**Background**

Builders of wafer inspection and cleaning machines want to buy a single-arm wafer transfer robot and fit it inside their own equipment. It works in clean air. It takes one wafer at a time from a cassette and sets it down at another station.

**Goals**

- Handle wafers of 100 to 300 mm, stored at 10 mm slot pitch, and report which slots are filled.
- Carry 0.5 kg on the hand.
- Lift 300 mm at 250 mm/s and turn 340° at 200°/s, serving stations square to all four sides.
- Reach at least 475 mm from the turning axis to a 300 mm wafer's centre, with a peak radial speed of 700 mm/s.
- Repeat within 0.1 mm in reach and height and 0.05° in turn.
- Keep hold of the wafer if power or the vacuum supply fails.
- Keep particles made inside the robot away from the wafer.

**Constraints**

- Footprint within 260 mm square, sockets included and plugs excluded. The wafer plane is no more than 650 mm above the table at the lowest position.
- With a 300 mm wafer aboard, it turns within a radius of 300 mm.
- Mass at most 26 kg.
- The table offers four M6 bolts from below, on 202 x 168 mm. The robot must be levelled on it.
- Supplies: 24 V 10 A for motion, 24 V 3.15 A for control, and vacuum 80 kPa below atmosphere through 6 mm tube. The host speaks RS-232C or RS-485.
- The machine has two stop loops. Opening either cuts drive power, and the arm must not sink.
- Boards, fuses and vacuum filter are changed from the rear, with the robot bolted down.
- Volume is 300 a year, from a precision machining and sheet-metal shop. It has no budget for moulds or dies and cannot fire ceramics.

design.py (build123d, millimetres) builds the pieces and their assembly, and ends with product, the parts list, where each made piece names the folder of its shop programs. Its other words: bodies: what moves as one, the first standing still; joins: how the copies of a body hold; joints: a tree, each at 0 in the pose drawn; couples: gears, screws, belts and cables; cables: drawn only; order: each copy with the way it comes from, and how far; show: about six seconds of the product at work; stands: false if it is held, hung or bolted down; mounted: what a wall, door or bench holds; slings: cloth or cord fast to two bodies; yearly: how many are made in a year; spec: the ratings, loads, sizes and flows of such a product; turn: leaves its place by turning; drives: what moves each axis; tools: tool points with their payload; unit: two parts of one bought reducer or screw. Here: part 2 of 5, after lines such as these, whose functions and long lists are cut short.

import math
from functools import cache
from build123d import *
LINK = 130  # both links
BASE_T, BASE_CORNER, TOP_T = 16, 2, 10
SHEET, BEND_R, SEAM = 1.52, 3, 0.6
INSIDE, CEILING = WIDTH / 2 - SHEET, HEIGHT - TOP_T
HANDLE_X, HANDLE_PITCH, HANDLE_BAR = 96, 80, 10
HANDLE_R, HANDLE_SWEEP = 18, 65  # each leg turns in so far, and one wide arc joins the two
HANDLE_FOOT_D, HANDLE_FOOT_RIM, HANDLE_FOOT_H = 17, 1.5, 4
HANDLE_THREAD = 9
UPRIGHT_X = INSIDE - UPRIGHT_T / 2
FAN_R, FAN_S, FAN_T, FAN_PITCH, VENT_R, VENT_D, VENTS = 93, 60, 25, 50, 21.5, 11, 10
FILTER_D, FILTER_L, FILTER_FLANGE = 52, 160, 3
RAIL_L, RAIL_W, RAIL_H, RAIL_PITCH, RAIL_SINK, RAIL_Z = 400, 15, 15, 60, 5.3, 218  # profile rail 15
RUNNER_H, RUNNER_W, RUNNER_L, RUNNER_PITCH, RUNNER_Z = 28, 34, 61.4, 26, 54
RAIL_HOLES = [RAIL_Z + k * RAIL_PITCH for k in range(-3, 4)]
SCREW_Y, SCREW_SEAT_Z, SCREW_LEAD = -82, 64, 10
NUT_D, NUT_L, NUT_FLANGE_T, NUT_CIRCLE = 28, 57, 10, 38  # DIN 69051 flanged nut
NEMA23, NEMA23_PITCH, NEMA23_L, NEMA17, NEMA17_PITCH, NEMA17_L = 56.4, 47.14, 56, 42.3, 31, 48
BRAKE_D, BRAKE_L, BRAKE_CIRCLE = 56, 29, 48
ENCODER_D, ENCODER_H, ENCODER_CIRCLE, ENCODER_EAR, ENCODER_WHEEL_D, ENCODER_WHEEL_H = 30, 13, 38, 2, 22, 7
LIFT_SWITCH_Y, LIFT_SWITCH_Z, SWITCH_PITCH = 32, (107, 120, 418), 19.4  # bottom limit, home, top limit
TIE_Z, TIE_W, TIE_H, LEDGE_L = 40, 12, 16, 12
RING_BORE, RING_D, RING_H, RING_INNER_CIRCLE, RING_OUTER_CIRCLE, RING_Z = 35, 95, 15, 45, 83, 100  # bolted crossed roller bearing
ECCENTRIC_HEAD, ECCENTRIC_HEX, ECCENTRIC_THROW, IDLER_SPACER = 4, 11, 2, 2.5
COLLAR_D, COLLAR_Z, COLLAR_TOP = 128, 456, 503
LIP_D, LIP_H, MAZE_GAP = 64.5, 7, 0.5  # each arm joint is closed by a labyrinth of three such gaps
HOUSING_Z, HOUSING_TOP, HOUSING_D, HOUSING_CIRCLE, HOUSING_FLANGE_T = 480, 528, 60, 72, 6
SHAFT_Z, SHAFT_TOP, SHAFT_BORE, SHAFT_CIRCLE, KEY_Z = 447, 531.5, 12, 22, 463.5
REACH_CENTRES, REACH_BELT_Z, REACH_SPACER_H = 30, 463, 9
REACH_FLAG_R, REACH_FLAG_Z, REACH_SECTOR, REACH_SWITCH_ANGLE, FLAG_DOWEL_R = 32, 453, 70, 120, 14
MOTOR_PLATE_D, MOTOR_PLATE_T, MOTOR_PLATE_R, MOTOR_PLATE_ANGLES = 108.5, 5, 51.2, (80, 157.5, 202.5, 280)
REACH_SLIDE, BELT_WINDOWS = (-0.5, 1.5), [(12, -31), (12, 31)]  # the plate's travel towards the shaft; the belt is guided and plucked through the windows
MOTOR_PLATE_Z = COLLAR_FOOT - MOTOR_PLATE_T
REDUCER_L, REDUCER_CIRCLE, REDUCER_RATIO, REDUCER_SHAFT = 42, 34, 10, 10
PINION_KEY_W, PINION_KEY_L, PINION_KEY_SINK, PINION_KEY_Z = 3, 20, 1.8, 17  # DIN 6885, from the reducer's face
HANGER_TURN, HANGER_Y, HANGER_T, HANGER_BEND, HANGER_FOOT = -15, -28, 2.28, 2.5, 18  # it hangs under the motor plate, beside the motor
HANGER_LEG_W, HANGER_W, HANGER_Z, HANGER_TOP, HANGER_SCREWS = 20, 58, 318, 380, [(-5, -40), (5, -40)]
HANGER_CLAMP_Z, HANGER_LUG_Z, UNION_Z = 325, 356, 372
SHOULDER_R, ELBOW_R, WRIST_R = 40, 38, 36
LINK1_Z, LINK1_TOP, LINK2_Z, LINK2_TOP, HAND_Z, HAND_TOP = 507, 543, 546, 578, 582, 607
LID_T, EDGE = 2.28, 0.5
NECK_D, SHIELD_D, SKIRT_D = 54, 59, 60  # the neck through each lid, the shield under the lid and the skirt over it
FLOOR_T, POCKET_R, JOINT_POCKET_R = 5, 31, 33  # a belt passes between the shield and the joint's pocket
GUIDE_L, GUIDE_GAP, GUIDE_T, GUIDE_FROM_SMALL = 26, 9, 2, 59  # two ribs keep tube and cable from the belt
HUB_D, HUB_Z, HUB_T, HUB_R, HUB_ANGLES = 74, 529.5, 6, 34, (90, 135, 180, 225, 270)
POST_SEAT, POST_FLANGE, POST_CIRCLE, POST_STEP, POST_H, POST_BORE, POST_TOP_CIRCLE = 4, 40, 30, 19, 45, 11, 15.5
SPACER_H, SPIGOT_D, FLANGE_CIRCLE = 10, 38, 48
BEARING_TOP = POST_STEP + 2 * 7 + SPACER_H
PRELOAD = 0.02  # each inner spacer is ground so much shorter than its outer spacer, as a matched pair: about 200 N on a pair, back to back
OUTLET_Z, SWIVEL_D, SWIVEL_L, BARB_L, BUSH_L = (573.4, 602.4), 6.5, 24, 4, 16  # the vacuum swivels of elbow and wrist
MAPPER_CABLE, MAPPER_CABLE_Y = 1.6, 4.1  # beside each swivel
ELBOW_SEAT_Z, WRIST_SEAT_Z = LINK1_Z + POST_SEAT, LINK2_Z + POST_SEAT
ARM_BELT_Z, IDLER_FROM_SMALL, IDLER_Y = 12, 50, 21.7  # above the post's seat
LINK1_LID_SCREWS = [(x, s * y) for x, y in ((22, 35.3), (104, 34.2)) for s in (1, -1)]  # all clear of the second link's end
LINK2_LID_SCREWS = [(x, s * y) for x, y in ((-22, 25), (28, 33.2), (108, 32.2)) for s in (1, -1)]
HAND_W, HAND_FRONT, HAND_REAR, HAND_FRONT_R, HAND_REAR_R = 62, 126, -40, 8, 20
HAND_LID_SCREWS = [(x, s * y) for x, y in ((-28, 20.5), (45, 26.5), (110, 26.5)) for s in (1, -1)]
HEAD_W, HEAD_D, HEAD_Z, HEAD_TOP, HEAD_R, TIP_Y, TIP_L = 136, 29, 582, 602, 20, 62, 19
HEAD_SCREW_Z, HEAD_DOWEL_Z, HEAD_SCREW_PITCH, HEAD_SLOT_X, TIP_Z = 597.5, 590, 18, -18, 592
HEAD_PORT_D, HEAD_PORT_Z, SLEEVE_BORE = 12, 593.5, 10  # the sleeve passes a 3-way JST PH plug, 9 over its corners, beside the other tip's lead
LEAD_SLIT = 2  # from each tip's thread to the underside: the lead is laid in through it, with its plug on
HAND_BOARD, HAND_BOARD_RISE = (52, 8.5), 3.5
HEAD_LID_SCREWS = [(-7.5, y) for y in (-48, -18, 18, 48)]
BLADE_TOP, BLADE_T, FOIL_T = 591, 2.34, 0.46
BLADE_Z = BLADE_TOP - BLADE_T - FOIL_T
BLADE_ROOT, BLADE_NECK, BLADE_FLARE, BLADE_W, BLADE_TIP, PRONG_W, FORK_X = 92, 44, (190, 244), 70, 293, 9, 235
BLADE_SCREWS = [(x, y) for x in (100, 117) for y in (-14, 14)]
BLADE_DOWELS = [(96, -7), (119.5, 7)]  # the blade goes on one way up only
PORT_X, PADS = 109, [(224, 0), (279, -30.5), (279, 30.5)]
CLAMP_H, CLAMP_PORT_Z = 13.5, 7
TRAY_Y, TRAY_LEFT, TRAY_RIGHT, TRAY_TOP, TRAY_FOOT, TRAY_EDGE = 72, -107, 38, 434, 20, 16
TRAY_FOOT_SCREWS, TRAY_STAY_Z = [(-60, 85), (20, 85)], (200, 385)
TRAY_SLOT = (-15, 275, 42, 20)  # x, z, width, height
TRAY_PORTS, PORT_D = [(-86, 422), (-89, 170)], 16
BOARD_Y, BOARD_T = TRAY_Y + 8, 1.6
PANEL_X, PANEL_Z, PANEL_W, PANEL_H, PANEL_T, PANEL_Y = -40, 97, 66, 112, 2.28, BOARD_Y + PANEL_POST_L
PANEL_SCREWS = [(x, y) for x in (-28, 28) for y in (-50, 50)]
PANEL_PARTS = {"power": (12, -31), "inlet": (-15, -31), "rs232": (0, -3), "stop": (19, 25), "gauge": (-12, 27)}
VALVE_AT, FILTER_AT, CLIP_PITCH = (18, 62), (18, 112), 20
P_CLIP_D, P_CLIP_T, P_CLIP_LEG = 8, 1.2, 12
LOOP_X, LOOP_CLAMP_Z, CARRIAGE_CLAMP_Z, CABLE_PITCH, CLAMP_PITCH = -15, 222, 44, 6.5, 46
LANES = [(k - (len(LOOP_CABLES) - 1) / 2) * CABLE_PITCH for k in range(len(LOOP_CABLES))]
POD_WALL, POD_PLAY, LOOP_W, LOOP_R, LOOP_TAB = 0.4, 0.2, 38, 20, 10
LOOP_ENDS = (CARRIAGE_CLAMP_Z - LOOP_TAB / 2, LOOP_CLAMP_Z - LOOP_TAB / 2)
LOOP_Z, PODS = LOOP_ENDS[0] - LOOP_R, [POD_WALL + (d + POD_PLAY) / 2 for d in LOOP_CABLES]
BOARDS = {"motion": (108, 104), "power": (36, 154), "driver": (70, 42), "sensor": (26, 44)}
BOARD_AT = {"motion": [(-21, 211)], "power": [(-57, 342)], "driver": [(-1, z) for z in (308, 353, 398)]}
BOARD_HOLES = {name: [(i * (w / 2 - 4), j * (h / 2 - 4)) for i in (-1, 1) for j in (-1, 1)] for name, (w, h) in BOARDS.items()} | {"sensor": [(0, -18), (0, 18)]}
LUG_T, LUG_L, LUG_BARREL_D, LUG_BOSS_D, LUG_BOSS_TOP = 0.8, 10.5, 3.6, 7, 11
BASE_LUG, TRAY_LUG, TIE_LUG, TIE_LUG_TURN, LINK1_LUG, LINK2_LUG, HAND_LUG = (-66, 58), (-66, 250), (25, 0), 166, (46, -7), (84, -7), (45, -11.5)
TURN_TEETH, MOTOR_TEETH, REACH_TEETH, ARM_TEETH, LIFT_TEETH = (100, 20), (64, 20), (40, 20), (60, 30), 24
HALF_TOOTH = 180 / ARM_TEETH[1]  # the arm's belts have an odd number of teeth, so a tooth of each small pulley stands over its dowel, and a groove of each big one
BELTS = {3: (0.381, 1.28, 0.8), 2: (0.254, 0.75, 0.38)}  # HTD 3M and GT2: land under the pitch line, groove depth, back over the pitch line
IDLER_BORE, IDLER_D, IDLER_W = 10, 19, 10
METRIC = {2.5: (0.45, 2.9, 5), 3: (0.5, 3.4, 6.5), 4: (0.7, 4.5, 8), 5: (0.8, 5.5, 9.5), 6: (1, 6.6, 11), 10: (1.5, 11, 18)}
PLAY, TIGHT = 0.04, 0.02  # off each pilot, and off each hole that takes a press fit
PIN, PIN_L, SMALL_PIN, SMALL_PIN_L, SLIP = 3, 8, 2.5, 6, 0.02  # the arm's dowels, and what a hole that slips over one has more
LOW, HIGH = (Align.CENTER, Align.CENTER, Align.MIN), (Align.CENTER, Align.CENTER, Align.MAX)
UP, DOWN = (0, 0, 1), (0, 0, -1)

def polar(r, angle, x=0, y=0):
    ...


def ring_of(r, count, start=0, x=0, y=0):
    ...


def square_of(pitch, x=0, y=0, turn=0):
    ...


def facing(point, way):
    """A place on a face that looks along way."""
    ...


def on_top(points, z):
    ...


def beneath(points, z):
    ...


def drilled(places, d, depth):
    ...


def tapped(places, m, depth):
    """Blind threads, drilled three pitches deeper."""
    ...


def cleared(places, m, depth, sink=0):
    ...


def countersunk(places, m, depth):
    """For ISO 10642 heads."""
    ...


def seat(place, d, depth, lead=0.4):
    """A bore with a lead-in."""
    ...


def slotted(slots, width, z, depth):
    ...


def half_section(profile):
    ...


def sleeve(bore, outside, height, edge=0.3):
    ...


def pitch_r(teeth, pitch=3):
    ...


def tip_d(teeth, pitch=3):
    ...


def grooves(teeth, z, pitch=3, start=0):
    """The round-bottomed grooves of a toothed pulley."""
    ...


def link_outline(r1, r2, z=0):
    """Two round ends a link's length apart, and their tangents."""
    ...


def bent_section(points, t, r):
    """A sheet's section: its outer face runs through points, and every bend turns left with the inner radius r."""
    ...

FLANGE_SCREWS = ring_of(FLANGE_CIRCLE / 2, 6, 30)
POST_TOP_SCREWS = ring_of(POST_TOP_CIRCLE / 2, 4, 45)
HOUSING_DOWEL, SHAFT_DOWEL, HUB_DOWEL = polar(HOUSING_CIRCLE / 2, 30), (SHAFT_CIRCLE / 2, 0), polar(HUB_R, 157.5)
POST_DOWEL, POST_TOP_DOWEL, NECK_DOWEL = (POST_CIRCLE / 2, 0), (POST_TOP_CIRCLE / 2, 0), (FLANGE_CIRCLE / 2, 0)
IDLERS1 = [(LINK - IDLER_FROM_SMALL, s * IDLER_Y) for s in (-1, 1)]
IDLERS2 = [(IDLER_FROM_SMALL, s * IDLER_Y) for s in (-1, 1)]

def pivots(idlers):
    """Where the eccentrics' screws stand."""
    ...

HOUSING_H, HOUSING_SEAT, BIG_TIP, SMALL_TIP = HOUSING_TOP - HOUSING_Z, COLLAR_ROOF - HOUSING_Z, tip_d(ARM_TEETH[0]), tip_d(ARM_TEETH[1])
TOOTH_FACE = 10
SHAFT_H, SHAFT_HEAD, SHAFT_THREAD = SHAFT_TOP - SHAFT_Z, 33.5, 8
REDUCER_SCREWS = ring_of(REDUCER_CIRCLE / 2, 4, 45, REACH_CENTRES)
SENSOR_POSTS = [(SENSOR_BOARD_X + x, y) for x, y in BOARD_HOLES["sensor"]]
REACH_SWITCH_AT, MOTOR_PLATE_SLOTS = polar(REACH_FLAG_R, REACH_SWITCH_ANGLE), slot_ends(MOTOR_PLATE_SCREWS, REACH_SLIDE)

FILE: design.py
def make_reach_motor_plate():
    t = MOTOR_PLATE_T
    with BuildPart() as plate:
        Cylinder(MOTOR_PLATE_D / 2, t, align=LOW)
        drilled(on_top([(REACH_CENTRES, 0)], t), 26 + PLAY, t)
        cleared(on_top(REDUCER_SCREWS, t), 3, t)
        drilled(on_top([(-3, 0), *BELT_WINDOWS], t), 20, t)
        with BuildSketch():  # the home switch looks up through it
            with Locations(REACH_SWITCH_AT):
                RectangleRounded(13.8, 10.5, 2, rotation=REACH_SWITCH_ANGLE)
        extrude(amount=t, mode=Mode.SUBTRACT)
        slotted(MOTOR_PLATE_SLOTS, METRIC[3][1], t, t)
        drilled(on_top(ring_of(SWITCH_PITCH / 2, 2, REACH_SWITCH_ANGLE, *REACH_SWITCH_AT) + SENSOR_POSTS, t), 3, t)
        drilled([Rot(0, 0, HANGER_TURN) * at for at in on_top(HANGER_SCREWS, t)], 3, t)
    return plate.part


HANGER_CLIP_SCREW = (LANES[3] + P_CLIP_LEG, UNION_Z)
HANGER_NUTS = [(-CLAMP_PITCH / 2, HANGER_CLAMP_Z), (CLAMP_PITCH / 2, HANGER_CLAMP_Z), (LANES[4], HANGER_LUG_Z)]
HANGER_HOLES = [(spot, 4.2) for spot in HANGER_NUTS] + [(HANGER_CLIP_SCREW, 5.4)]


def make_cable_hanger():
    """Turns with the column, and holds its lines above their coils, so that no plug carries their weight or twist."""
    leg = bent_section([(HANGER_Y, HANGER_TOP), (HANGER_Y, MOTOR_PLATE_Z), (HANGER_Y - HANGER_FOOT, MOTOR_PLATE_Z)], HANGER_T, HANGER_BEND)
    with BuildPart() as hanger:
        extrude(Plane.YZ * leg, HANGER_LEG_W / 2, both=True)
        with BuildSketch(Plane.XZ.offset(-HANGER_Y)):
            with Locations((0, HANGER_Z)):
                RectangleRounded(HANGER_W, HANGER_TOP - HANGER_Z, 3, align=(Align.CENTER, Align.MIN))
            for spot, d in HANGER_HOLES:
                with Locations(spot):
                    Circle(d / 2, mode=Mode.SUBTRACT)
        extrude(amount=HANGER_T)
        cleared(on_top(HANGER_SCREWS, MOTOR_PLATE_Z), 3, HANGER_T)
    return hanger.part


# ==== Arm

HUB_RECESS = SHAFT_TOP - HUB_Z
SHOULDER_HUB = [(SHAFT_HEAD, 0, 0.3), (HUB_D - PLAY, 0, 0.4), (HUB_D - PLAY, HUB_T, 0.4), (SHAFT_BORE + 1, HUB_T, 0.8), (SHAFT_BORE + 1, HUB_RECESS), (SHAFT_HEAD, HUB_RECESS)]
HUB_SCREWS = [polar(HUB_R, a) for a in HUB_ANGLES]


def make_shoulder_hub():
    with BuildPart() as hub:
        revolve(half_section(SHOULDER_HUB), Axis.Z)
        cleared(on_top(ring_of(SHAFT_CIRCLE / 2, 4, 45), HUB_T), 4, HUB_T)
        cleared(on_top(HUB_SCREWS, HUB_T), 3, HUB_T)
        drilled(on_top([SHAFT_DOWEL, HUB_DOWEL], HUB_T), PIN + SLIP, HUB_T)
    return hub.part


IDLER_BOSS = POST_SEAT + ARM_BELT_Z - IDLER_W / 2


def post_seat_and_idlers(idlers, guide_x):
    """What both links have in the floor: the far joint's pocket and seat, the guide ribs, and a boss for each eccentric."""
    with Locations((LINK, 0, FLOOR_T)):
        Cylinder(JOINT_POCKET_R, POST_H, align=LOW, mode=Mode.SUBTRACT)
    with BuildSketch(Plane.XY.offset(FLOOR_T), mode=Mode.PRIVATE) as ribs:
        with Locations(*ring_of((GUIDE_GAP + GUIDE_T) / 2, 2, 90, guide_x)):
            SlotOverall(GUIDE_L, GUIDE_T)
    extrude(ribs.sketch, IDLER_BOSS + IDLER_W - FLOOR_T)
    with Locations(*on_top(pivots(idlers), FLOOR_T)):
        Cylinder(IDLER_D / 2 + ECCENTRIC_THROW + 0.8, POST_H, align=LOW, mode=Mode.SUBTRACT)
        Cylinder(4.5, IDLER_BOSS - FLOOR_T, align=LOW)
    tapped(on_top(pivots(idlers), IDLER_BOSS), 3, 7)
    seat(Location((LINK, 0, FLOOR_T)), POST_FLANGE, FLOOR_T - POST_SEAT, 0.3)
    countersunk(beneath(ring_of(POST_CIRCLE / 2, 4, 45, LINK), 0), 4, POST_SEAT)
    drilled(on_top([(LINK + POST_DOWEL[0], 0)], POST_SEAT), PIN - TIGHT, POST_SEAT)


def lug_boss(spot):
    with Locations((*spot, FLOOR_T)):
        Cylinder(LUG_BOSS_D / 2, LUG_BOSS_TOP - FLOOR_T, align=LOW)
    tapped(on_top([spot], LUG_BOSS_TOP), 3, 7)


def make_first_link():
    top = LINK1_TOP - LINK1_Z - LID_T
    with BuildPart() as link:
        extrude(link_outline(SHOULDER_R, ELBOW_R), top)
        chamfer(link.edges().group_by(Axis.Z)[0], EDGE)
        extrude(link_outline(POCKET_R, POCKET_R - 1.5, FLOOR_T), top, mode=Mode.SUBTRACT)
        drilled(on_top([(0, 0)], top), HUB_D, top - (HUB_Z - LINK1_Z))
        drilled(on_top([(0, 0)], FLOOR_T), HOUSING_D + 2 * MAZE_GAP, FLOOR_T)
        drilled(beneath([(0, 0)], 0), LIP_D + 2 * MAZE_GAP, COLLAR_TOP + LIP_H + MAZE_GAP - LINK1_Z)
        post_seat_and_idlers(IDLERS1, LINK - GUIDE_FROM_SMALL)
        lug_boss(LINK1_LUG)
        tapped(on_top(HUB_SCREWS, HUB_Z - LINK1_Z), 3, 7)
        drilled(on_top([HUB_DOWEL], HUB_Z - LINK1_Z), PIN - TIGHT, PIN_L / 2 + 0.5)
        tapped(on_top(LINK1_LID_SCREWS, top), 2.5, 5)
    return link.part


def make_first_lid():
    with BuildPart() as lid:
        extrude(link_outline(SHOULDER_R, ELBOW_R), LID_T)
        drilled(on_top([(LINK, 0)], LID_T), NECK_D + 2 * MAZE_GAP, LID_T)
        countersunk(on_top(LINK1_LID_SCREWS, LID_T), 2.5, LID_T)
    return lid.part


ELBOW_SKIRT, WRIST_SKIRT = LINK2_Z - LINK1_TOP - MAZE_GAP, HAND_Z - LINK2_TOP - MAZE_GAP


def neck_socket(height, skirt):
    """The skirt that seats on a joint's neck, the boss that takes its spigot and stands just clear of its upper bearing, and the screws and dowel round it."""
    Cylinder(SKIRT_D / 2, skirt, align=HIGH)
    with Locations((0, 0, FLOOR_T)):
        Cylinder(SPIGOT_D / 2 + 1.8, height + 1.7 - FLOOR_T, align=LOW)
    seat(beneath([(0, 0)], -skirt)[0], SPIGOT_D, skirt + height + 0.2)
    drilled(on_top([(0, 0)], height + 1.7), 28, 1.5)
    cleared(on_top(FLANGE_SCREWS, FLOOR_T), 3, FLOOR_T + skirt)
    drilled(beneath([NECK_DOWEL], -skirt), PIN + SLIP, PIN_L / 2 + 0.5)


def make_second_link():
    top = LINK2_TOP - LINK2_Z - LID_T
    with BuildPart() as link:
        extrude(link_outline(ELBOW_R, WRIST_R), top)
        chamfer(link.edges().group_by(Axis.Z)[0], EDGE)
        extrude(link_outline(POCKET_R - 0.5, POCKET_R - 2.5, FLOOR_T), top, mode=Mode.SUBTRACT)
        neck_socket(ELBOW_SEAT_Z + BEARING_TOP - LINK2_Z, ELBOW_SKIRT)
        post_seat_and_idlers(IDLERS2, GUIDE_FROM_SMALL)
        lug_boss(LINK2_LUG)
        tapped(on_top(LINK2_LID_SCREWS, top), 2.5, 5)
    return link.part


def make_second_lid():
    with BuildPart() as lid:
        extrude(link_outline(ELBOW_R, WRIST_R), LID_T)
        drilled(on_top([(LINK, 0)], LID_T), NECK_D + 2 * MAZE_GAP, LID_T)
        countersunk(on_top(LINK2_LID_SCREWS, LID_T), 2.5, LID_T)
    return lid.part


POST_SLOT, POST_MOUTH, POST_FLARE = (8, 7.5), 16, 12  # the way in for tube and cable
JOINT_POST = [(POST_MOUTH, 0), (POST_FLANGE - PLAY, 0, 0.3), (POST_FLANGE - PLAY, 6, 0.3), (22, 6), (22, POST_STEP), (20, POST_STEP), (20, POST_H, 0.3), (POST_BORE, POST_H, 0.3),
              (POST_BORE, POST_FLARE), (POST_MOUTH, POST_SLOT[1])]


@cache
def make_joint_post():
    with BuildPart() as post:
        revolve(half_section(JOINT_POST), Axis.Z)
        Box(POST_FLANGE, *POST_SLOT, align=(Align.MAX, Align.CENTER, Align.MIN), mode=Mode.SUBTRACT)
        drilled(on_top(ring_of(POST_CIRCLE / 2, 4, 45), 6), 4, 6)
        drilled(on_top([POST_DOWEL], 6), PIN + SLIP, 6)
        tapped(on_top(POST_TOP_SCREWS, POST_H), 2.5, 6.8)
        drilled(on_top([POST_TOP_DOWEL], POST_H), SMALL_PIN - TIGHT, SMALL_PIN_L / 2 + 0.5)
    return post.part


INNER_SPACER, OUTER_SPACER = sleeve(20.1, 23.5, SPACER_H - PRELOAD), sleeve(28, 31.9, SPACER_H)


@cache
def make_inner_spacer():
    with BuildPart() as spacer:
        revolve(half_section(INNER_SPACER), Axis.Z)
    return spacer.part


@cache
def make_outer_spacer():
    with BuildPart() as spacer:
        revolve(half_section(OUTER_SPACER), Axis.Z)
    return spacer.part


TEETH_Z = ARM_BELT_Z - TOOTH_FACE / 2


def joint_hub(tip, neck, shield_t=None):
    """The turning half of elbow or wrist, from the post's seat: teeth, belt guide, shield, neck and bearing bore."""
    teeth_top, shield_top, bore = TEETH_Z + TOOTH_FACE, neck - LID_T - 2 * MAZE_GAP, 32 - TIGHT
    guide = [(SPIGOT_D, teeth_top, 0.3), (SPIGOT_D, shield_top - shield_t), (SHIELD_D, shield_top - shield_t, 0.3)] if shield_t else [(SHIELD_D, teeth_top, 0.3)]
    return [(22.6, TEETH_Z), (tip, TEETH_Z), (tip, teeth_top), *guide, (SHIELD_D, shield_top, 0.3), (NECK_D, shield_top), (NECK_D, neck, 0.3), (SPIGOT_D - PLAY, neck),
            (SPIGOT_D - PLAY, BEARING_TOP - 0.2, 0.4), (bore, BEARING_TOP - 0.2, 0.4), (bore, POST_STEP), (28, POST_STEP), (28, POST_STEP - 0.6), (22.6, POST_STEP - 0.6)]


ELBOW_NECK, WRIST_NECK, SHIELD_T = LINK2_Z - ELBOW_SKIRT - ELBOW_SEAT_Z, HAND_Z - WRIST_SKIRT - WRIST_SEAT_Z, 4
ELBOW_SLEEVE, WRIST_PULLEY = joint_hub(SMALL_TIP, ELBOW_NECK, SHIELD_T), joint_hub(BIG_TIP, WRIST_NECK)


def make_elbow_sleeve():
    flange = LID_T + 2 * MAZE_GAP + SHIELD_T
    with BuildPart() as hub:
        revolve(half_section(ELBOW_SLEEVE), Axis.Z)
        extrude(grooves(ARM_TEETH[1], TEETH_Z, start=HALF_TOOTH), TOOTH_FACE, mode=Mode.SUBTRACT)
        drilled(on_top(FLANGE_SCREWS, ELBOW_NECK), 3, flange)
        drilled(on_top([NECK_DOWEL], ELBOW_NECK), PIN - TIGHT, PIN_L / 2 + 0.5)
    return hub.part


def make_wrist_pulley():
    with BuildPart() as hub:
        revolve(half_section(WRIST_PULLEY), Axis.Z)
        extrude(grooves(ARM_TEETH[0], TEETH_Z), TOOTH_FACE, mode=Mode.SUBTRACT)
        tapped(on_top(FLANGE_SCREWS, WRIST_NECK), 3, 6.5)
        drilled(on_top([NECK_DOWEL], WRIST_NECK), PIN - TIGHT, PIN_L / 2 + 0.5)
    return hub.part


CAP_RECESS = POST_H - BEARING_TOP + 0.5  # clear of the post, so that the screws clamp the inner rings
POST_TEETH_Z = WRIST_SEAT_Z + TEETH_Z - ELBOW_SEAT_Z - BEARING_TOP
POST_PULLEY_WEB, POST_CAP_WEB, POST_PULLEY_WELL = 6.5, 4.5, 21
POST_PULLEY = [(20.03, 0, 0.3), (23.5, 0), (23.5, POST_TEETH_Z - 1), (32, POST_TEETH_Z - 1), (32, POST_TEETH_Z), (SMALL_TIP, POST_TEETH_Z), (SMALL_TIP, POST_TEETH_Z + TOOTH_FACE),
               (POST_PULLEY_WELL, POST_TEETH_Z + TOOTH_FACE, 0.5), (POST_PULLEY_WELL, POST_PULLEY_WEB), (POST_BORE, POST_PULLEY_WEB, 0.3), (POST_BORE, CAP_RECESS), (20.03, CAP_RECESS)]
POST_CAP = [(20.03, 0, 0.3), (23.5, 0), (23.5, POST_CAP_WEB, 0.3), (POST_BORE, POST_CAP_WEB, 0.3), (POST_BORE, CAP_RECESS), (20.03, CAP_RECESS)]


def make_post_pulley():
    """Fixed on the elbow's post, whose bearings it clamps; the second belt rolls round it."""
    with BuildPart() as pulley:
        revolve(half_section(POST_PULLEY), Axis.Z)
        extrude(grooves(ARM_TEETH[1], POST_TEETH_Z, start=HALF_TOOTH), TOOTH_FACE, mode=Mode.SUBTRACT)
        drilled(on_top(POST_TOP_SCREWS, POST_PULLEY_WEB), 2.7, POST_PULLEY_WEB - CAP_RECESS)
        drilled(on_top([POST_TOP_DOWEL], POST_PULLEY_WEB), SMALL_PIN + SLIP, POST_PULLEY_WEB - CAP_RECESS)
    return pulley.part


def make_post_cap():
    with BuildPart() as cap:
        revolve(half_section(POST_CAP), Axis.Z)
        drilled(on_top(POST_TOP_SCREWS, POST_CAP_WEB), 2.7, POST_CAP_WEB - CAP_RECESS)
    return cap.part


SOFT_TIGHT, BUSH_SLIT = 0.08, 3.175  # for a press fit in acetal
SWIVEL_BUSH = sleeve(SWIVEL_D - TIGHT, POST_BORE + SOFT_TIGHT, BUSH_L)


@cache
def make_swivel_bush():
    """Pressed into a post, it closes on the swivel; the mapper's cable and the earth lead lie in its slit."""
    with BuildPart() as bush:
        revolve(half_section(SWIVEL_BUSH), Axis.Z)
        Box(BUSH_SLIT, POST_BORE, BUSH_L, align=(Align.CENTER, Align.MIN, Align.MIN), mode=Mode.SUBTRACT)
    return bush.part


COIL_TRAY_D, COIL_TRAY_T, COIL_TRAY_BORE, COIL_TRAY_SPIGOT, ARBOR_D, ARBOR_H = 59, 1.2, 18, 3.5, 24, 2
COIL_TRAY = [(COIL_TRAY_BORE, -COIL_TRAY_SPIGOT), (POST_PULLEY_WELL + SOFT_TIGHT, -COIL_TRAY_SPIGOT, 0.3), (POST_PULLEY_WELL + SOFT_TIGHT, 0), (COIL_TRAY_D, 0), (COIL_TRAY_D, COIL_TRAY_T),
             (ARBOR_D, COIL_TRAY_T), (ARBOR_D, COIL_TRAY_T + ARBOR_H, 0.3), (COIL_TRAY_BORE, COIL_TRAY_T + ARBOR_H, 0.3)]


def make_coil_tray():
    """The mapper's cable lies on it like a clock spring, and winds and unwinds as the elbow turns; the notch holds its inner end."""
    with BuildPart() as tray:
        revolve(half_section(COIL_TRAY), Axis.Z)
        with Locations((0, 0, COIL_TRAY_T)):
            Box(MAPPER_CABLE, ARBOR_D, ARBOR_H, align=(Align.CENTER, Align.MIN, Align.MIN), mode=Mode.SUBTRACT)
    return tray.part


# ==== Hand


def hand_outline():
    with BuildSketch(mode=Mode.PRIVATE) as sketch:
        with Locations((HAND_REAR, 0)):
            Rectangle(HAND_FRONT - HAND_REAR, HAND_W, align=(Align.MIN, Align.CENTER))
        fillet(sketch.vertices().group_by(Axis.X)[0], HAND_REAR_R)
        fillet(sketch.vertices().group_by(Axis.X)[-1], HAND_FRONT_R)
    return sketch.sketch


HAND_WALL = 5
HAND_BOARD_POSTS = [(HAND_BOARD[0] + v, HAND_BOARD[1]) for _, v in BOARD_HOLES["sensor"]]


def head_joint(x, z, way):
    """Where the screws, the dowels and the cables pass between wrist block and mapping head, in a piece whose origin is at the height z."""
    pairs = [[facing((x, s * HEAD_SCREW_PITCH / 2, high - z), (way, 0, 0)) for s in (-1, 1)] for high in (HEAD_SCREW_Z, HEAD_DOWEL_Z)]
    return *pairs, [facing((x, 0, HEAD_PORT_Z - z), (way, 0, 0))]


def make_wrist_block():
    top, bed = HAND_TOP - HAND_Z - LID_T, BLADE_Z - HAND_Z
    with BuildPart() as block:
        extrude(hand_outline(), top)
        with BuildSketch(Plane.XY.offset(FLOOR_T)):
            Circle(28)
            with Locations((HAND_REAR + HAND_WALL, 0)):
                RectangleRounded(30, 32, 3.5, align=(Align.MIN, Align.CENTER))
            RectangleRounded(BLADE_ROOT - 2, BLADE_NECK + 0.2, 6.5, align=(Align.MIN, Align.CENTER))
        extrude(amount=top, mode=Mode.SUBTRACT)
        with Locations((30, 0, bed)):  # the blade's bed, open to the front
            Box(HAND_FRONT, BLADE_NECK + 0.2, top, align=(Align.MIN, Align.CENTER, Align.MIN), mode=Mode.SUBTRACT)
        neck_socket(WRIST_SEAT_Z + BEARING_TOP - HAND_Z, WRIST_SKIRT)
        with Locations(*on_top(HAND_BOARD_POSTS, FLOOR_T)):
            Cylinder(3.2, HAND_BOARD_RISE, align=LOW)
        tapped(on_top(HAND_BOARD_POSTS, FLOOR_T + HAND_BOARD_RISE), 3, 5.2)
        lug_boss(HAND_LUG)
        drilled(on_top(BLADE_SCREWS, bed), 3, bed)
        drilled(on_top(BLADE_DOWELS, bed), PIN - TIGHT, bed)
        tapped(on_top(HAND_LID_SCREWS, top), 2.5, 5)
        for places, d in zip(head_joint(HAND_REAR, HAND_Z, -1), (METRIC[3][1], PIN + SLIP, HEAD_PORT_D)):
            drilled(places, d, HAND_WALL)
    return block.part


def make_wrist_lid():
    with BuildPart() as lid:
        extrude(hand_outline(), LID_T)
        countersunk(on_top(HAND_LID_SCREWS, LID_T), 2.5, LID_T)
    return lid.part


def head_outline():
    with BuildSketch(mode=Mode.PRIVATE) as sketch:
        Rectangle(HEAD_D, HEAD_W, align=(Align.MAX, Align.CENTER))
        fillet(sketch.vertices().group_by(Axis.X)[-1], HEAD_R)
        fillet(sketch.vertices().group_by(Axis.X)[0], 2)
    return sketch.sketch


def make_mapping_head():
    """x = 0 seats on the wrist block, z = 0 on its own lid."""
    foot = HEAD_Z + LID_T
    with BuildPart() as head:
        extrude(head_outline(), HEAD_TOP - foot)
        chamfer(head.edges().group_by(Axis.Z)[-1], EDGE)
        with BuildSketch():
            with Locations((HEAD_SLOT_X, 0)):
                RectangleRounded(11, 2 * TIP_Y + 6, 3.5)
        extrude(amount=HEAD_TOP - foot - 2, mode=Mode.SUBTRACT)
        tapped(beneath(HEAD_LID_SCREWS, 0), 2.5, 5)
        screws, dowels, port = head_joint(0, foot, 1)
        tapped(screws, 3, 6)
        drilled(dowels, PIN - TIGHT, PIN_L / 2 + 0.5)
        drilled(port, HEAD_PORT_D, -HEAD_SLOT_X)
        drilled([facing((-HEAD_D, s * TIP_Y, TIP_Z - foot), (-1, 0, 0)) for s in (-1, 1)], 4, HEAD_D + HEAD_SLOT_X - 3)
        with Locations(*ring_of(TIP_Y, 2, 90, -HEAD_D)):
            Box(HEAD_D + HEAD_SLOT_X, LEAD_SLIT, TIP_Z - foot, align=(Align.MIN, Align.CENTER, Align.MIN), mode=Mode.SUBTRACT)
    return head.part


def make_head_lid():
    with BuildPart() as lid:
        extrude(head_outline(), LID_T)
        countersunk(beneath(HEAD_LID_SCREWS, 0), 2.5, LID_T)
    return lid.part


def blade_outline():
    neck, wide, gap = BLADE_NECK / 2, BLADE_W / 2, BLADE_W / 2 - PRONG_W
    half = [(BLADE_ROOT, neck), (BLADE_FLARE[0], neck), (BLADE_FLARE[1], wide), (BLADE_TIP, wide), (BLADE_TIP, gap), (FORK_X, gap)]
    with BuildSketch(mode=Mode.PRIVATE) as sketch:
        Polygon(*[(x, -y) for x, y in half], *half[::-1], align=None)
        for x, r in ((FORK_X, gap - 3), (BLADE_FLARE[0], 80), (BLADE_FLARE[1], 80), (BLADE_TIP, 4)):
            fillet([v for v in sketch.vertices() if abs(v.X - x) < 0.01], r)
    return sketch.sketch


CHANNEL_D, CHANNEL_DEPTH = 3.175, 1
PAD_D, PAD_SLOT, RIM_W, RIM_H = 16, (22.6, 5.6), 1, 0.2  # the wafer lies on the pads' rims alone; they hold it with 35 N
CHANNEL_BENDS = [(PADS[0][0], 0), (232, 19), (250, PADS[2][1])]


def make_blade():
    # Only top and edges are coated: the underside stays bare for the foil's epoxy, and the root for the clamp, which earths it
    with BuildPart() as blade:
        extrude(blade_outline(), BLADE_T)
        with BuildSketch():
            for s in (-1, 1):
                way = [(x, s * y) for x, y in [(PORT_X, 0), *CHANNEL_BENDS, PADS[2]]]
                for a, b in zip(way, way[1:]):
                    SlotCenterPoint((Vector(a) + Vector(b)) / 2, b, CHANNEL_D)
        extrude(amount=CHANNEL_DEPTH, mode=Mode.SUBTRACT)
        with BuildSketch(Plane.XY.offset(BLADE_T)):
            for rim, mode in ((2 * RIM_W, Mode.ADD), (0, Mode.SUBTRACT)):
                with Locations(PADS[0]):
                    Circle((PAD_D + rim) / 2, mode=mode)
                with Locations(*PADS[1:]):
                    SlotOverall(PAD_SLOT[0] + rim, PAD_SLOT[1] + rim, mode=mode)
        extrude(amount=RIM_H)
        drilled(on_top(BLADE_DOWELS, BLADE_T), PIN + SLIP, BLADE_T)
        drilled(on_top([*PADS, (PORT_X, 0)], BLADE_T), 2, BLADE_T)
        cleared(on_top(BLADE_SCREWS, BLADE_T), 3, BLADE_T)
    return blade.part


def make_blade_foil():
    """Closes the vacuum channel; its upper face is left bare, and is bonded to the blade's bare underside with epoxy, both etched and primed."""
    with BuildPart() as foil:
        extrude(offset(blade_outline(), -0.4, mode=Mode.PRIVATE), FOIL_T)  # set back, so that the blade's own edges locate it
        cleared(on_top(BLADE_SCREWS + BLADE_DOWELS, FOIL_T), 3, FOIL_T)
    return foil.part


def make_blade_clamp():
    with BuildPart() as clamp:
        with Locations((BLADE_ROOT, 0)):
            Box(HAND_FRONT - BLADE_ROOT, BLADE_NECK, CLAMP_H, align=(Align.MIN, Align.CENTER, Align.MIN))
        with Locations((HAND_FRONT, 0)):  # the slit over the blade
            Box(4, BLADE_NECK, 3, align=(Align.MAX, Align.CENTER, Align.MIN), mode=Mode.SUBTRACT)
        cleared(on_top(BLADE_SCREWS, CLAMP_H), 3, CLAMP_H, 5.5)
        drilled(beneath([(PORT_X, 0)], 0), 7.1, 1.15)  # for an O-ring 4 x 1.5
        drilled(beneath([(PORT_X, 0)], 0), 2.8, CLAMP_PORT_Z + 1.5)
        port = facing((BLADE_ROOT, 0, CLAMP_PORT_Z), (-1, 0, 0))
        tapped([port], 5, 6)
        drilled([port], 2, PORT_X - BLADE_ROOT)
    return clamp.part


# ==== Electrics


def on_tray(x, z, y=TRAY_Y):
    """A place on the tray's outer side, as seen from the rear."""
    return Location(Plane(origin=(x, y, z), x_dir=(-1, 0, 0), z_dir=(0, 1, 0)))


BOARD_POSTS = [(x - u, z + v) for name, spots in BOARD_AT.items() for x, z in spots for u, v in BOARD_HOLES[name]]
PANEL_POSTS = [(PANEL_X - u, PANEL_Z + v) for u, v in PANEL_SCREWS]
TRAY_NUTS = [(x + s * pitch / 2, z) for (x, z), pitch in (((LOOP_X, LOOP_CLAMP_Z), CLAMP_PITCH), (VALVE_AT, CLIP_PITCH), (FILTER_AT, CLIP_PITCH)) for s in (-1, 1)]
TRAY_HOLES = [(spot, 4.2) for spot in [*BOARD_POSTS, *PANEL_POSTS, *TRAY_NUTS, TRAY_LUG]] + [((-UPRIGHT_X, z), 4.5) for z in TRAY_STAY_Z] + [(spot, PORT_D) for spot in TRAY_PORTS]
TRAY_FOOT_ENDS, TRAY_EDGE_Z, TRAY_BEND = (-76, 30), 30, 1.6

def make_tray():
    with BuildPart() as tray:
        extrude(bent_section([(TRAY_LEFT, TRAY_Y), (TRAY_RIGHT, TRAY_Y), (TRAY_RIGHT, TRAY_Y + TRAY_EDGE)], SHEET, TRAY_BEND).moved(Location((0, 0, TRAY_EDGE_Z))), TRAY_TOP - TRAY_EDGE_Z, dir=UP)
        foot = bent_section([(TRAY_Y, TRAY_EDGE_Z), (TRAY_Y, BASE_T), (TRAY_Y + TRAY_FOOT, BASE_T)], SHEET, TRAY_BEND)
        extrude(Plane.YZ.offset(TRAY_FOOT_ENDS[0]) * foot, TRAY_FOOT_ENDS[1] - TRAY_FOOT_ENDS[0], dir=(1, 0, 0))
        cleared(on_top(TRAY_FOOT_SCREWS, BASE_T + SHEET), 4, SHEET)
        with BuildSketch(Plane.XZ.offset(-TRAY_Y)):
            with Locations(TRAY_SLOT[:2]):
                RectangleRounded(*TRAY_SLOT[2:], 5)
            for spot, d in TRAY_HOLES:
                with Locations(spot):
                    Circle(d / 2)
        extrude(amount=-SHEET, mode=Mode.SUBTRACT)
    return tray.part


PANEL_HOLES = {"power": 20.3, "inlet": 14.3, "stop": 16.3}
PANEL_WINDOWS = {"rs232": (19.6, 11.2), "gauge": (27.4, 27.4)}  # DE-9, and the vacuum sensor's body
DSUB_PITCH = 25


def make_connector_panel():
    with BuildPart() as panel:
        with BuildSketch():
            RectangleRounded(PANEL_W, PANEL_H, 3)
            for name, d in PANEL_HOLES.items():
                with Locations(PANEL_PARTS[name]):
                    Circle(d / 2, mode=Mode.SUBTRACT)
            for name, size in PANEL_WINDOWS.items():
                with Locations(PANEL_PARTS[name]):
                    RectangleRounded(*size, 1, mode=Mode.SUBTRACT)
        extrude(amount=PANEL_T)
        countersunk(on_top(PANEL_SCREWS, PANEL_T), 3, PANEL_T)
        drilled(on_top(ring_of(DSUB_PITCH / 2, 2, 0, *PANEL_PARTS["rs232"]), PANEL_T), 3.2, PANEL_T)
    return panel.part


def bare_board(name):
    with BuildPart() as board:
        with BuildSketch():
            Rectangle(*BOARDS[name])
            with Locations(*BOARD_HOLES[name]):
                Circle(1.6, mode=Mode.SUBTRACT)
        extrude(amount=BOARD_T)
    return board.part


def make_motion_board():
    return bare_board("motion")


def make_power_board():
    return bare_board("power")


@cache
def make_driver_board():
    return bare_board("driver")


def make_sensor_board():
    return bare_board("sensor")


# ==== Standard parts

HEADS = {"ISO4762": {2.5: (4.5, 2.5), 3: (5.5, 3), 4: (7, 4), 5: (8.5, 5), 10: (16, 10)}, "ISO7380": {3: (5.7, 1.65), 4: (7.6, 2.2)}}
KEYS = {"ISO4762": {2.5: 2, 3: 2.5, 4: 3, 5: 4, 10: 8}, "ISO7380": {3: 2, 4: 2.5}, "ISO10642": {2.5: 1.5, 3: 2, 4: 2.5}, "ISO4026": {3: 1.5, 4: 2}}


def hexagon(across, z, height, mode=Mode.ADD):
    with BuildSketch(Plane.XY.offset(z), mode=Mode.PRIVATE) as sketch:
        RegularPolygon(across / 2, 6, major_radius=False)
    extrude(sketch.sketch, height, mode=mode)


def turned(profile):
    with BuildPart() as piece:
        revolve(half_section(profile), Axis.Z)
    return piece.part


@cache
def make_screw(size):
    kind, rest = size.split(" M")
    m, length = (float(n) for n in rest.split("x"))
    across, top = HEADS.get(kind, {}).get(m, (m, 0))
    head = {"ISO4762": [(m, 0), (across, 0), (across, top, 0.1 * m)], "ISO7380": [(m, 0), (across, 0), (across, 0.15 * top), (0.8 * across, 0.68 * top), (0.5 * across, top)],
            "ISO10642": [(m, -0.62 * m), (2.24 * m, 0)], "ISO4026": [(m, 0)]}[kind]
    with BuildPart() as screw:
        revolve(half_section([(0, -length), (m, -length, 0.1 * m), *head, (0, top)]), Axis.Z)
        hexagon(KEYS[kind][m], top, -0.55 * (top or 0.8 * m), Mode.SUBTRACT)
    return screw.part


@cache
def make_ring(bore, outside, height):
    """Washers, spacers, standoffs and bearing rings."""
    return turned([(bore, 0), (outside, 0), (outside, height), (bore, height)])


def inner_ring(bore, outside, width):
    return make_ring(bore, round(bore + 0.32 * (outside - bore), 1), width)


def outer_ring(bore, outside, width):
    return make_ring(round(bore + 0.32 * (outside - bore), 1) + 0.5, outside, width)


@cache
def make_dowel(d, length):
    return turned([(0, 0), (d, 0, 0.1 * d), (d, length, 0.1 * d), (0, length)])


@cache
def make_nut(m, across, height):
    with BuildPart() as nut:
        hexagon(across, 0, height)
        revolve(half_section([(m, 0), (1.16 * across, 0, 0.07 * across), (1.16 * across, height, 0.07 * across), (m, height)] if height > 4 else sleeve(m, 1.2 * across, height, 0.1)), Axis.Z, mode=Mode.INTERSECT)
    return nut.part


def make_lock_nut(m, outside, height, nose):
    """Slotted; its nose, at z = 0, bears on one ring only."""
    with BuildPart() as nut:
        revolve(half_section([(m, 0), (nose, 0), (nose, -0.6), (outside, -0.6), (outside, -height, 0.5), (m, -height)]), Axis.Z)
        with PolarLocations(outside / 2, 4):
            Box(3, 3, height, align=HIGH, mode=Mode.SUBTRACT)
    return nut.part


@cache
def make_standoff(m, across, length, stud):
    with BuildPart() as standoff:
        hexagon(across, 0, length)
        Cylinder(m / 2, stud, align=HIGH)
        drilled(on_top([(0, 0)], length), m, min(2 * m, length - 1))
    return standoff.part


@cache
def make_clinch_nut(m, shank, across, height):
    return turned([(m, -0.9), (shank, -0.9), (shank, 0), (across, 0), (across, height), (m, height)])


@cache
def make_earth_lug():
    """Its barrel points along x."""
    # The teeth under its ring are not drawn
    barrel = facing((LUG_L, 0, LUG_BARREL_D / 2), (1, 0, 0))
    with BuildPart() as lug:
        with BuildSketch():
            Circle(3.2)
            Rectangle(LUG_L - 3, LUG_BARREL_D - 0.6, align=(Align.MIN, Align.CENTER))
            Circle(1.6, mode=Mode.SUBTRACT)
        extrude(amount=LUG_T)
        with Locations(barrel):
            Cylinder(LUG_BARREL_D / 2, 5, align=HIGH)
        drilled([barrel], 1.8, 5)
    return lug.part


@cache
def make_bumper(d, height, stud):
    return turned([(0, -stud), (4, -stud), (4, 0), (d, 0), (d, height, 1), (0, height)])


@cache
def make_tray_grommet():
    """The panel lies under z = 0."""
    bore, flange, lip, panel = PORT_D - 4, PORT_D + 5, 2, 1.5
    with BuildPart() as grommet:
        with Locations((0, 0, lip / 2), (0, 0, -panel - lip / 2)):
            Cylinder(flange / 2, lip)
        fillet(grommet.edges(), 0.4 * lip)
        Cylinder(PORT_D / 2, panel, align=HIGH)
        drilled(on_top([(0, 0)], lip), bore, 2 * lip + panel)
        fillet(grommet.edges().filter_by(GeomType.CIRCLE).filter_by(lambda e: abs(e.radius - bore / 2) < 0.01), 0.2 * lip)
    return grommet.part


@cache
def make_cable_clip():
    """A P-clip, screwed shut; it lies on z = 0, and the cables run along y."""
    # Its two legs are drawn as one
    loop = P_CLIP_D / 2 + P_CLIP_T
    with BuildPart() as clip:
        with BuildSketch(Plane.XZ):
            Rectangle(P_CLIP_LEG + 5, 2 * P_CLIP_T, align=(Align.MIN, Align.MIN))
            with Locations((0, loop)):
                Circle(loop)
                Circle(P_CLIP_D / 2, mode=Mode.SUBTRACT)
        extrude(amount=5, both=True)
        drilled(on_top([(P_CLIP_LEG, 0)], 2 * P_CLIP_T), 4.4, 2 * P_CLIP_T)
    return clip.part


@cache
def make_loop_guide():
    """As it hangs with the lift at its lowest; its back runs on as a tab under each clamp. The lines are drawn through before their plugs go on."""
    with BuildPart() as guide:
        with BuildLine(Plane.YZ) as path:
            CenterArc((TIE_W / 2 + LOOP_R, LOOP_ENDS[0]), LOOP_R, 180, 90)
            Line((TIE_W / 2 + LOOP_R, LOOP_Z), (TRAY_Y - LOOP_R, LOOP_Z))
            CenterArc((TRAY_Y - LOOP_R, LOOP_ENDS[0]), LOOP_R, 270, 90)
            Line((TRAY_Y, LOOP_ENDS[0]), (TRAY_Y, LOOP_ENDS[1]))
        with BuildSketch(Plane.XY.offset(LOOP_ENDS[0]).shift_origin((0, TIE_W / 2, LOOP_ENDS[0]))):
            Rectangle(LOOP_W, POD_WALL, align=(Align.CENTER, Align.MIN))
            for x, y in zip(LANES, PODS):
                with Locations((x, y)):
                    Circle(y)
                    Rectangle(2 * y, y, align=(Align.CENTER, Align.MAX))
                    Circle(y - POD_WALL, mode=Mode.SUBTRACT)
        sweep(path=path.line)
        with Locations((0, (TIE_W + POD_WALL) / 2, LOOP_ENDS[0]), (0, TRAY_Y - POD_WALL / 2, LOOP_ENDS[1])):
            Box(LOOP_W, POD_WALL, LOOP_TAB, align=LOW)
    return guide.part


def make_screw_cap():
    return turned([(7, -1.4), (9.8, -1.4, 0.3), (9.8, 0), (12, 0), (12, 0.5), (8, 1.5), (0, 1.8), (0, 0), (7, 0)])


HANDLE_FOOT = [(0, 0), (HANDLE_FOOT_D, 0), (HANDLE_FOOT_D, HANDLE_FOOT_RIM), (HANDLE_BAR + 1, HANDLE_FOOT_H), (0, HANDLE_FOOT_H)]
HANDLE_ENDS = ring_of(HANDLE_PITCH / 2, 2, 90)


@cache
def make_handle():
    """A round arch on two flared feet."""
    with BuildPart() as handle:
        with BuildLine(Plane.YZ):
            near = CenterArc((HANDLE_R - HANDLE_PITCH / 2, HANDLE_FOOT_H), HANDLE_R, 180, -HANDLE_SWEEP)
            far = CenterArc((HANDLE_PITCH / 2 - HANDLE_R, HANDLE_FOOT_H), HANDLE_R, HANDLE_SWEEP, -HANDLE_SWEEP)
            TangentArc(near @ 1, far @ 0, tangent=near % 1)
        with BuildSketch(Plane.XY.offset(HANDLE_FOOT_H)):
            with Locations((0, -HANDLE_PITCH / 2)):
                Circle(HANDLE_BAR / 2)
        sweep()
        with Locations(*HANDLE_ENDS):
            add(revolve(half_section(HANDLE_FOOT), Axis.Z, mode=Mode.PRIVATE))
        drilled(beneath(HANDLE_ENDS, 0), 5, HANDLE_THREAD)
    return handle.part


def make_key(width, length):
    with BuildPart() as key:
        with BuildSketch(Plane.YZ):
            SlotOverall(length, width, rotation=90)
        extrude(amount=width)
    return key.part


def make_o_ring():
    with BuildPart() as ring:
        Torus(2.75, 0.75)
    return ring.part


# ==== Bought units


def rail_section(gap=0):
    half = [(RAIL_W / 2 + gap, 0), (RAIL_W / 2 + gap, 5), (RAIL_W / 2 - 2 + gap, 7), (RAIL_W / 2 - 2 + gap, 9), (RAIL_W / 2 + gap, 11), (RAIL_W / 2 + gap, RAIL_H + gap)]
    with BuildSketch(Plane.YZ, mode=Mode.PRIVATE) as sketch:
        Polygon(*half, *[(-y, z) for y, z in half[::-1]], align=None)
    return sketch.sketch


@cache
def make_rail():
    with BuildPart() as rail:
        extrude(rail_section(), RAIL_L / 2, both=True)
        holes = on_top([(z - RAIL_Z, 0) for z in RAIL_HOLES], RAIL_H)
        drilled(holes, 4.5, RAIL_H)
        drilled(holes, 7.5, RAIL_SINK)
    return rail.part


@cache
def make_rail_block():
    with BuildPart() as block:
        with Locations((0, 0, RUNNER_H)):
            Box(39.4, RUNNER_W, RUNNER_H - 4.3, align=HIGH)
        with Locations((0, 0, RUNNER_H - 0.5)):
            Box(RUNNER_L, RUNNER_W - 1, RUNNER_H - 4.8, align=HIGH)
        extrude(rail_section(0.03), RUNNER_L, both=True, mode=Mode.SUBTRACT)
        drilled(on_top(square_of(RUNNER_PITCH), RUNNER_H), 4, 5)
    return block.part


def flat_on(d, low, high):
    with Locations((d / 2 - 0.5, 0, low)):
        Box(d, d, high - low, align=(Align.MIN, Align.CENTER, Align.MIN), mode=Mode.SUBTRACT)


SCREW_L, JOURNAL_L, DRIVE_END_L = CEILING + 0.5 - SCREW_SEAT_Z, 25.5, 20


def make_ball_screw():
    end = -JOURNAL_L - DRIVE_END_L
    with BuildPart() as screw:
        revolve(half_section([(0, end), (10, end, 0.5), (10, -JOURNAL_L), (12, -JOURNAL_L, 0.5), (12, 0), (16, 0), (16, SCREW_L - 1.5), (12.5, SCREW_L), (10 + TIGHT / 2, SCREW_L), (10 + TIGHT / 2, SCREW_L + 5, 0.5), (0, SCREW_L + 5)]), Axis.Z)
        flat_on(10, end, -JOURNAL_L)
    return screw.part


def make_ball_nut():
    """Its flange seats with z = 0."""
    with BuildPart() as nut:
        revolve(half_section([(16.06, -NUT_FLANGE_T), (48, -NUT_FLANGE_T), (48, 0), (NUT_D, 0), (NUT_D, NUT_L - NUT_FLANGE_T, 0.5), (16.06, NUT_L - NUT_FLANGE_T)]), Axis.Z)
        Box(48, 40, 2 * NUT_L, mode=Mode.INTERSECT)
        drilled(on_top(ring_of(NUT_CIRCLE / 2, 4, 45), 0), 5, NUT_FLANGE_T)
    return nut.part


def make_lift_motor():
    with BuildPart() as case:
        Box(NEMA23, NEMA23, NEMA23_L, align=HIGH)
        fillet(case.edges().filter_by(Axis.Z), 4)
        drilled(on_top(square_of(NEMA23_PITCH + 2), -5), 11.5, NEMA23_L)
        Cylinder(38.1 / 2, 1.6, align=LOW)
        drilled(on_top(square_of(NEMA23_PITCH), 0), 5.1, 5)
        drilled(on_top([(0, 0)], 1.6), 8.06, NEMA23_L + 1.6)
        drilled(on_top([(0, 0)], -13), 34.3, NEMA23_L - 26)
        drilled(beneath(ring_of(BRAKE_CIRCLE / 2, 3), -NEMA23_L), 3, 6)
    return case.part


MOTOR_SOCKET = (5, 42)  # how far it stands out, and how far behind the face


@cache
def make_small_motor():
    with BuildPart() as case:
        Box(NEMA17, NEMA17, NEMA17_L, align=HIGH)
        chamfer(case.edges().filter_by(Axis.Z), 4.5)
        Cylinder(11, 2, align=LOW)
        with Locations((-NEMA17 / 2, 0, -MOTOR_SOCKET[1])):  # the socket for its lead
            Box(MOTOR_SOCKET[0], 16, 7, align=(Align.MAX, Align.CENTER, Align.CENTER))
        drilled(on_top(square_of(NEMA17_PITCH), 0), 3, 4.5)
        drilled(on_top([(0, 0)], 2), 5.06, NEMA17_L - 2)
        drilled(on_top([(0, 0)], -10), 22.3, NEMA17_L - 20)
    return case.part


def make_rotor(d, back, front, core, flats):
    """The turning part of a motor or reducer, from the mounting face; core is its diameter and both its ends."""
    across, low, high = core
    with BuildPart() as shaft:
        revolve(half_section([(0, -back), (d, -back), (d, low), (across, low), (across, high), (d, high), (d, front, 0.4), (0, front)]), Axis.Z)
        for flat in flats:
            flat_on(d, *flat)
    return shaft.part


def make_motor_hub(d, height, tight=TIGHT):
    """The brake's hub, pressed on the lift motor's flatted shaft while its other end is backed up, or the encoder's plastic wheel, pushed on by hand."""
    with BuildPart() as hub:
        Cylinder(d / 2, height, align=LOW)
        with BuildSketch():
            Circle(4 - tight / 2)
            with Locations((-4, 0)):
                Rectangle(15, 8, mode=Mode.INTERSECT)
        extrude(amount=height, mode=Mode.SUBTRACT)
    return hub.part


ENCODER_SCREWS = ring_of(ENCODER_CIRCLE / 2, 2, 90)


def make_brake():
    with BuildPart() as brake:
        revolve(half_section([(20.06, 0), (BRAKE_D, 0), (BRAKE_D, BRAKE_L, 1), (12, BRAKE_L), (12, 12.2), (20.06, 12.2)]), Axis.Z)
        cleared(on_top(ring_of(BRAKE_CIRCLE / 2, 3), BRAKE_L), 3, BRAKE_L, 4)
        drilled(on_top(ENCODER_SCREWS, BRAKE_L), 3, 6)
    return brake.part


def make_lift_encoder():
    with BuildPart() as case:
        Cylinder(ENCODER_D / 2, ENCODER_H, align=LOW)
        with BuildSketch():
            SlotCenterPoint((0, 0), ENCODER_SCREWS[0], 7)
        extrude(amount=ENCODER_EAR)
        drilled(on_top(ENCODER_SCREWS, ENCODER_EAR), 3.2, ENCODER_EAR)
        drilled(beneath([(0, 0)], 0), ENCODER_WHEEL_D + 0.3, ENCODER_H - 2)
    return case.part


def make_reducer():
    bore = REDUCER_SHAFT + 0.06
    with BuildPart() as case:
        revolve(half_section([(22, -REDUCER_L), (42, -REDUCER_L), (42, 0, 0.5), (26, 0), (26, 2), (bore, 2), (bore, -15), (28.3, -15), (28.3, -28), (bore, -28), (bore, 2 - REDUCER_L), (22, 2 - REDUCER_L)]), Axis.Z)
        drilled(on_top(ring_of(REDUCER_CIRCLE / 2, 4, 45), 0), 3, 6)
    return case.part


PINION_KEY_AT = Pos(REDUCER_SHAFT / 2 - PINION_KEY_SINK, 0, PINION_KEY_Z)


def make_reducer_output():
    with BuildPart() as shaft:
        add(make_rotor(REDUCER_SHAFT, REDUCER_L - 12.5, 30, (28, -27.8, -15.2), []))
        add(make_key(PINION_KEY_W, PINION_KEY_L).moved(PINION_KEY_AT), mode=Mode.SUBTRACT)
    return shaft.part


def make_turn_bearing_outer():
    with BuildPart() as ring:
        revolve(half_section(sleeve(66.06, RING_D, RING_H)), Axis.Z)
        cleared(on_top(ring_of(RING_OUTER_CIRCLE / 2, 8, 22.5), RING_H), 4, RING_H, 4.4)
    return ring.part


def make_turn_bearing_inner():
    with BuildPart() as ring:
        revolve(half_section(sleeve(RING_BORE, 66, RING_H)), Axis.Z)
        drilled(on_top(ring_of(RING_INNER_CIRCLE / 2, 8), RING_H), 4, RING_H)
    return ring.part


# One pulley of each pair has a bare end, so that the slack belt slides on; a single flange is on the hub's side
PULLEYS = {  # teeth, pitch, bore, belt width, hub, set screw, flanges
    "Lift motor pulley": (LIFT_TEETH, 3, 8, 9, 18, 4, 2), "Lift screw pulley": (LIFT_TEETH, 3, 10, 9, 20, 4, 0), "Turn motor pulley": (MOTOR_TEETH[1], 2, 5, 9, 14, 3, 2),
    "Counter pulley": (MOTOR_TEETH[0], 2, 8, 9, 20, 4, 0), "Turn pinion": (TURN_TEETH[1], 3, 8, 9, 18, 4, 2), "Reach pinion": (REACH_TEETH[1], 3, REDUCER_SHAFT, 15, 20, 4, 1),
}
PULLEY_HUB_L, SET_SCREW_L = 7, 5
FIRST_GROOVE = {"Turn motor pulley": 9, "Turn pinion": 4.5, "Reach pinion": -5}  # from the first set screw, as the belts mesh


def set_screw_seats(name):
    """From the belt's middle: one screw bears on the shaft's flat or key, and one stands square to it."""
    _, _, bore, width, _, _, flanges = PULLEYS[name]
    z, first = -(width + 1 + PULLEY_HUB_L) / 2 - bool(flanges), PINION_KEY_W - PINION_KEY_SINK if name == "Reach pinion" else -0.5
    return [facing((bore / 2 + first + SET_SCREW_L, 0, z), (1, 0, 0)), facing((0, bore / 2 + SET_SCREW_L, z), (0, 1, 0))]


def make_pulley(name):
    teeth, pitch, bore, width, hub, m, flanges = PULLEYS[name]
    tip, half = tip_d(teeth, pitch), (width + 1) / 2
    low, high = -half - bool(flanges) - PULLEY_HUB_L, half + (flanges == 2)
    with BuildPart() as pulley:
        revolve(half_section([(bore, low), (hub, low, 0.3), (hub, -half), (tip, -half), (tip, high), (bore, high)]), Axis.Z)
        extrude(grooves(teeth, -half, pitch, FIRST_GROOVE.get(name, 0)), 2 * half, mode=Mode.SUBTRACT)
        for z in (-half - 1, half)[:flanges]:
            revolve(half_section([(bore, z), (tip + 4, z), (tip + 4, z + 1), (bore, z + 1)]), Axis.Z)
        drilled([at * Pos(0, 0, 2) for at in set_screw_seats(name)], m, 8)
        if name == "Reach pinion":
            Box(bore / 2 + PINION_KEY_W - PINION_KEY_SINK + 0.2, PINION_KEY_W, -2 * low, align=(Align.MIN, Align.CENTER, Align.CENTER), mode=Mode.SUBTRACT)
    return pulley.part


def make_belt(wheels, pitch, width):
    """Runs anticlockwise round wheels of (x, y, teeth, angle of a groove); one without teeth is an idler on its back."""
    land, depth, back = BELTS[pitch]
    centres = [Vector(w[:2]) for w in wheels]
    radii = [pitch_r(w[2], pitch) if w[2] else -IDLER_D / 2 - back for w in wheels]
    count = len(wheels)
    spans = [centres[(k + 1) % count] - centres[k] for k in range(count)]
    leave = [math.degrees(math.atan2(s.Y, s.X) - math.acos((radii[k] - radii[(k + 1) % count]) / s.length)) for k, s in enumerate(spans)]
    wraps = [(leave[k] - leave[k - 1]) % 360 - (360 if radii[k] < 0 else 0) for k in range(count)]

    def run(out):
        """Arcs and straights in turn, so far outside the pitch line."""
        arcs = [[c + Vector(polar(r + out, a - w * part)) for part in (1, 0.5, 0)] for c, r, a, w in zip(centres, radii, leave, wraps)]
        return [e for k, arc in enumerate(arcs) for e in (Edge.make_three_point_arc(*arc), Edge.make_line(arc[2], arcs[(k + 1) % count][0]))]

    path = run(0)
    starts = [sum(e.length for e in path[:k]) for k in range(len(path) + 1)]

    def inside(s, deep):
        k = max(k for k in range(len(path)) if starts[k] <= s % starts[-1])
        along = (s % starts[-1] - starts[k]) / path[k].length
        return path[k] @ along + (path[k] % along).rotate(Axis.Z, 90) * deep

    meshed = [starts[2 * k] + math.radians(a) * radii[k] for k, (_, _, teeth, phase) in enumerate(wheels)
              for a in sorted((phase + 360 * n / teeth - leave[k - 1]) % 360 for n in range(teeth)) if a <= wraps[k]]
    teeth = [a + (b - a) * n / round((b - a) / pitch) for a, b in zip(meshed, meshed[1:] + [meshed[0] + starts[-1]]) for n in range(round((b - a) / pitch))]
    form = [(-0.3, 0), (-0.14, 0.88), (0.14, 0.88), (0.3, 0)]
    with BuildPart() as belt:
        extrude(Face(Wire(run(back)), [Wire.make_polygon([inside(s + u * pitch, land + v * depth) for s in teeth for u, v in form])]), width / 2, both=True)
    return belt.part


@cache
def make_photo_switch():
    with BuildPart() as switch:
        Box(25.4, 7, 2, align=LOW)
        Box(13.4, 6, 12, align=LOW)
        with Locations((0, 0, 12)):
            Box(6, 6, 6, align=HIGH, mode=Mode.SUBTRACT)
        drilled(on_top(ring_of(SWITCH_PITCH / 2, 2), 2), 3.2, 2)
    return switch.part


def make_fan_frame():
    with BuildPart() as frame:
        Box(FAN_S, FAN_S, FAN_T, align=LOW)
        fillet(frame.edges().filter_by(Axis.Z), 4.5)
        drilled(on_top([(0, 0)], FAN_T), FAN_S - 3, FAN_T)
        with PolarLocations(0, 2, 0, 180):
            Box(FAN_S - 1, 3, 3, align=LOW)
        Cylinder(13, 3, align=LOW)
        Cylinder(10, FAN_T - 5, align=LOW)
        drilled(on_top(square_of(FAN_PITCH), FAN_T), 4.5, FAN_T)
    return frame.part


def make_fan_impeller():
    with BuildPart() as impeller:
        Cylinder(13, FAN_T - 5, align=LOW)
        with Locations((0, 0, FAN_T / 2 - 2.5)):
            with PolarLocations(18.5, 7):
                Box(16, 1, 16, rotation=(40, 0, 0))
        drilled(beneath([(0, 0)], 0), 20.06, FAN_T - 9)
    return impeller.part


def make_fan_filter():
    # Its pleats are drawn as a plain wall
    with BuildPart() as cartridge:
        Box(FAN_S, FAN_S, FILTER_FLANGE, align=LOW)
        fillet(cartridge.edges().filter_by(Axis.Z), 4.5)
        Cylinder(FILTER_D / 2, FILTER_L, align=LOW)
        drilled(beneath([(0, 0)], 0), FILTER_D - 12, FILTER_L - 2)
        drilled(on_top(square_of(FAN_PITCH), FILTER_FLANGE), 4.5, FILTER_FLANGE)
    return cartridge.part


SWIVEL_HEAD = (2.8, 2)  # under and over its outlet
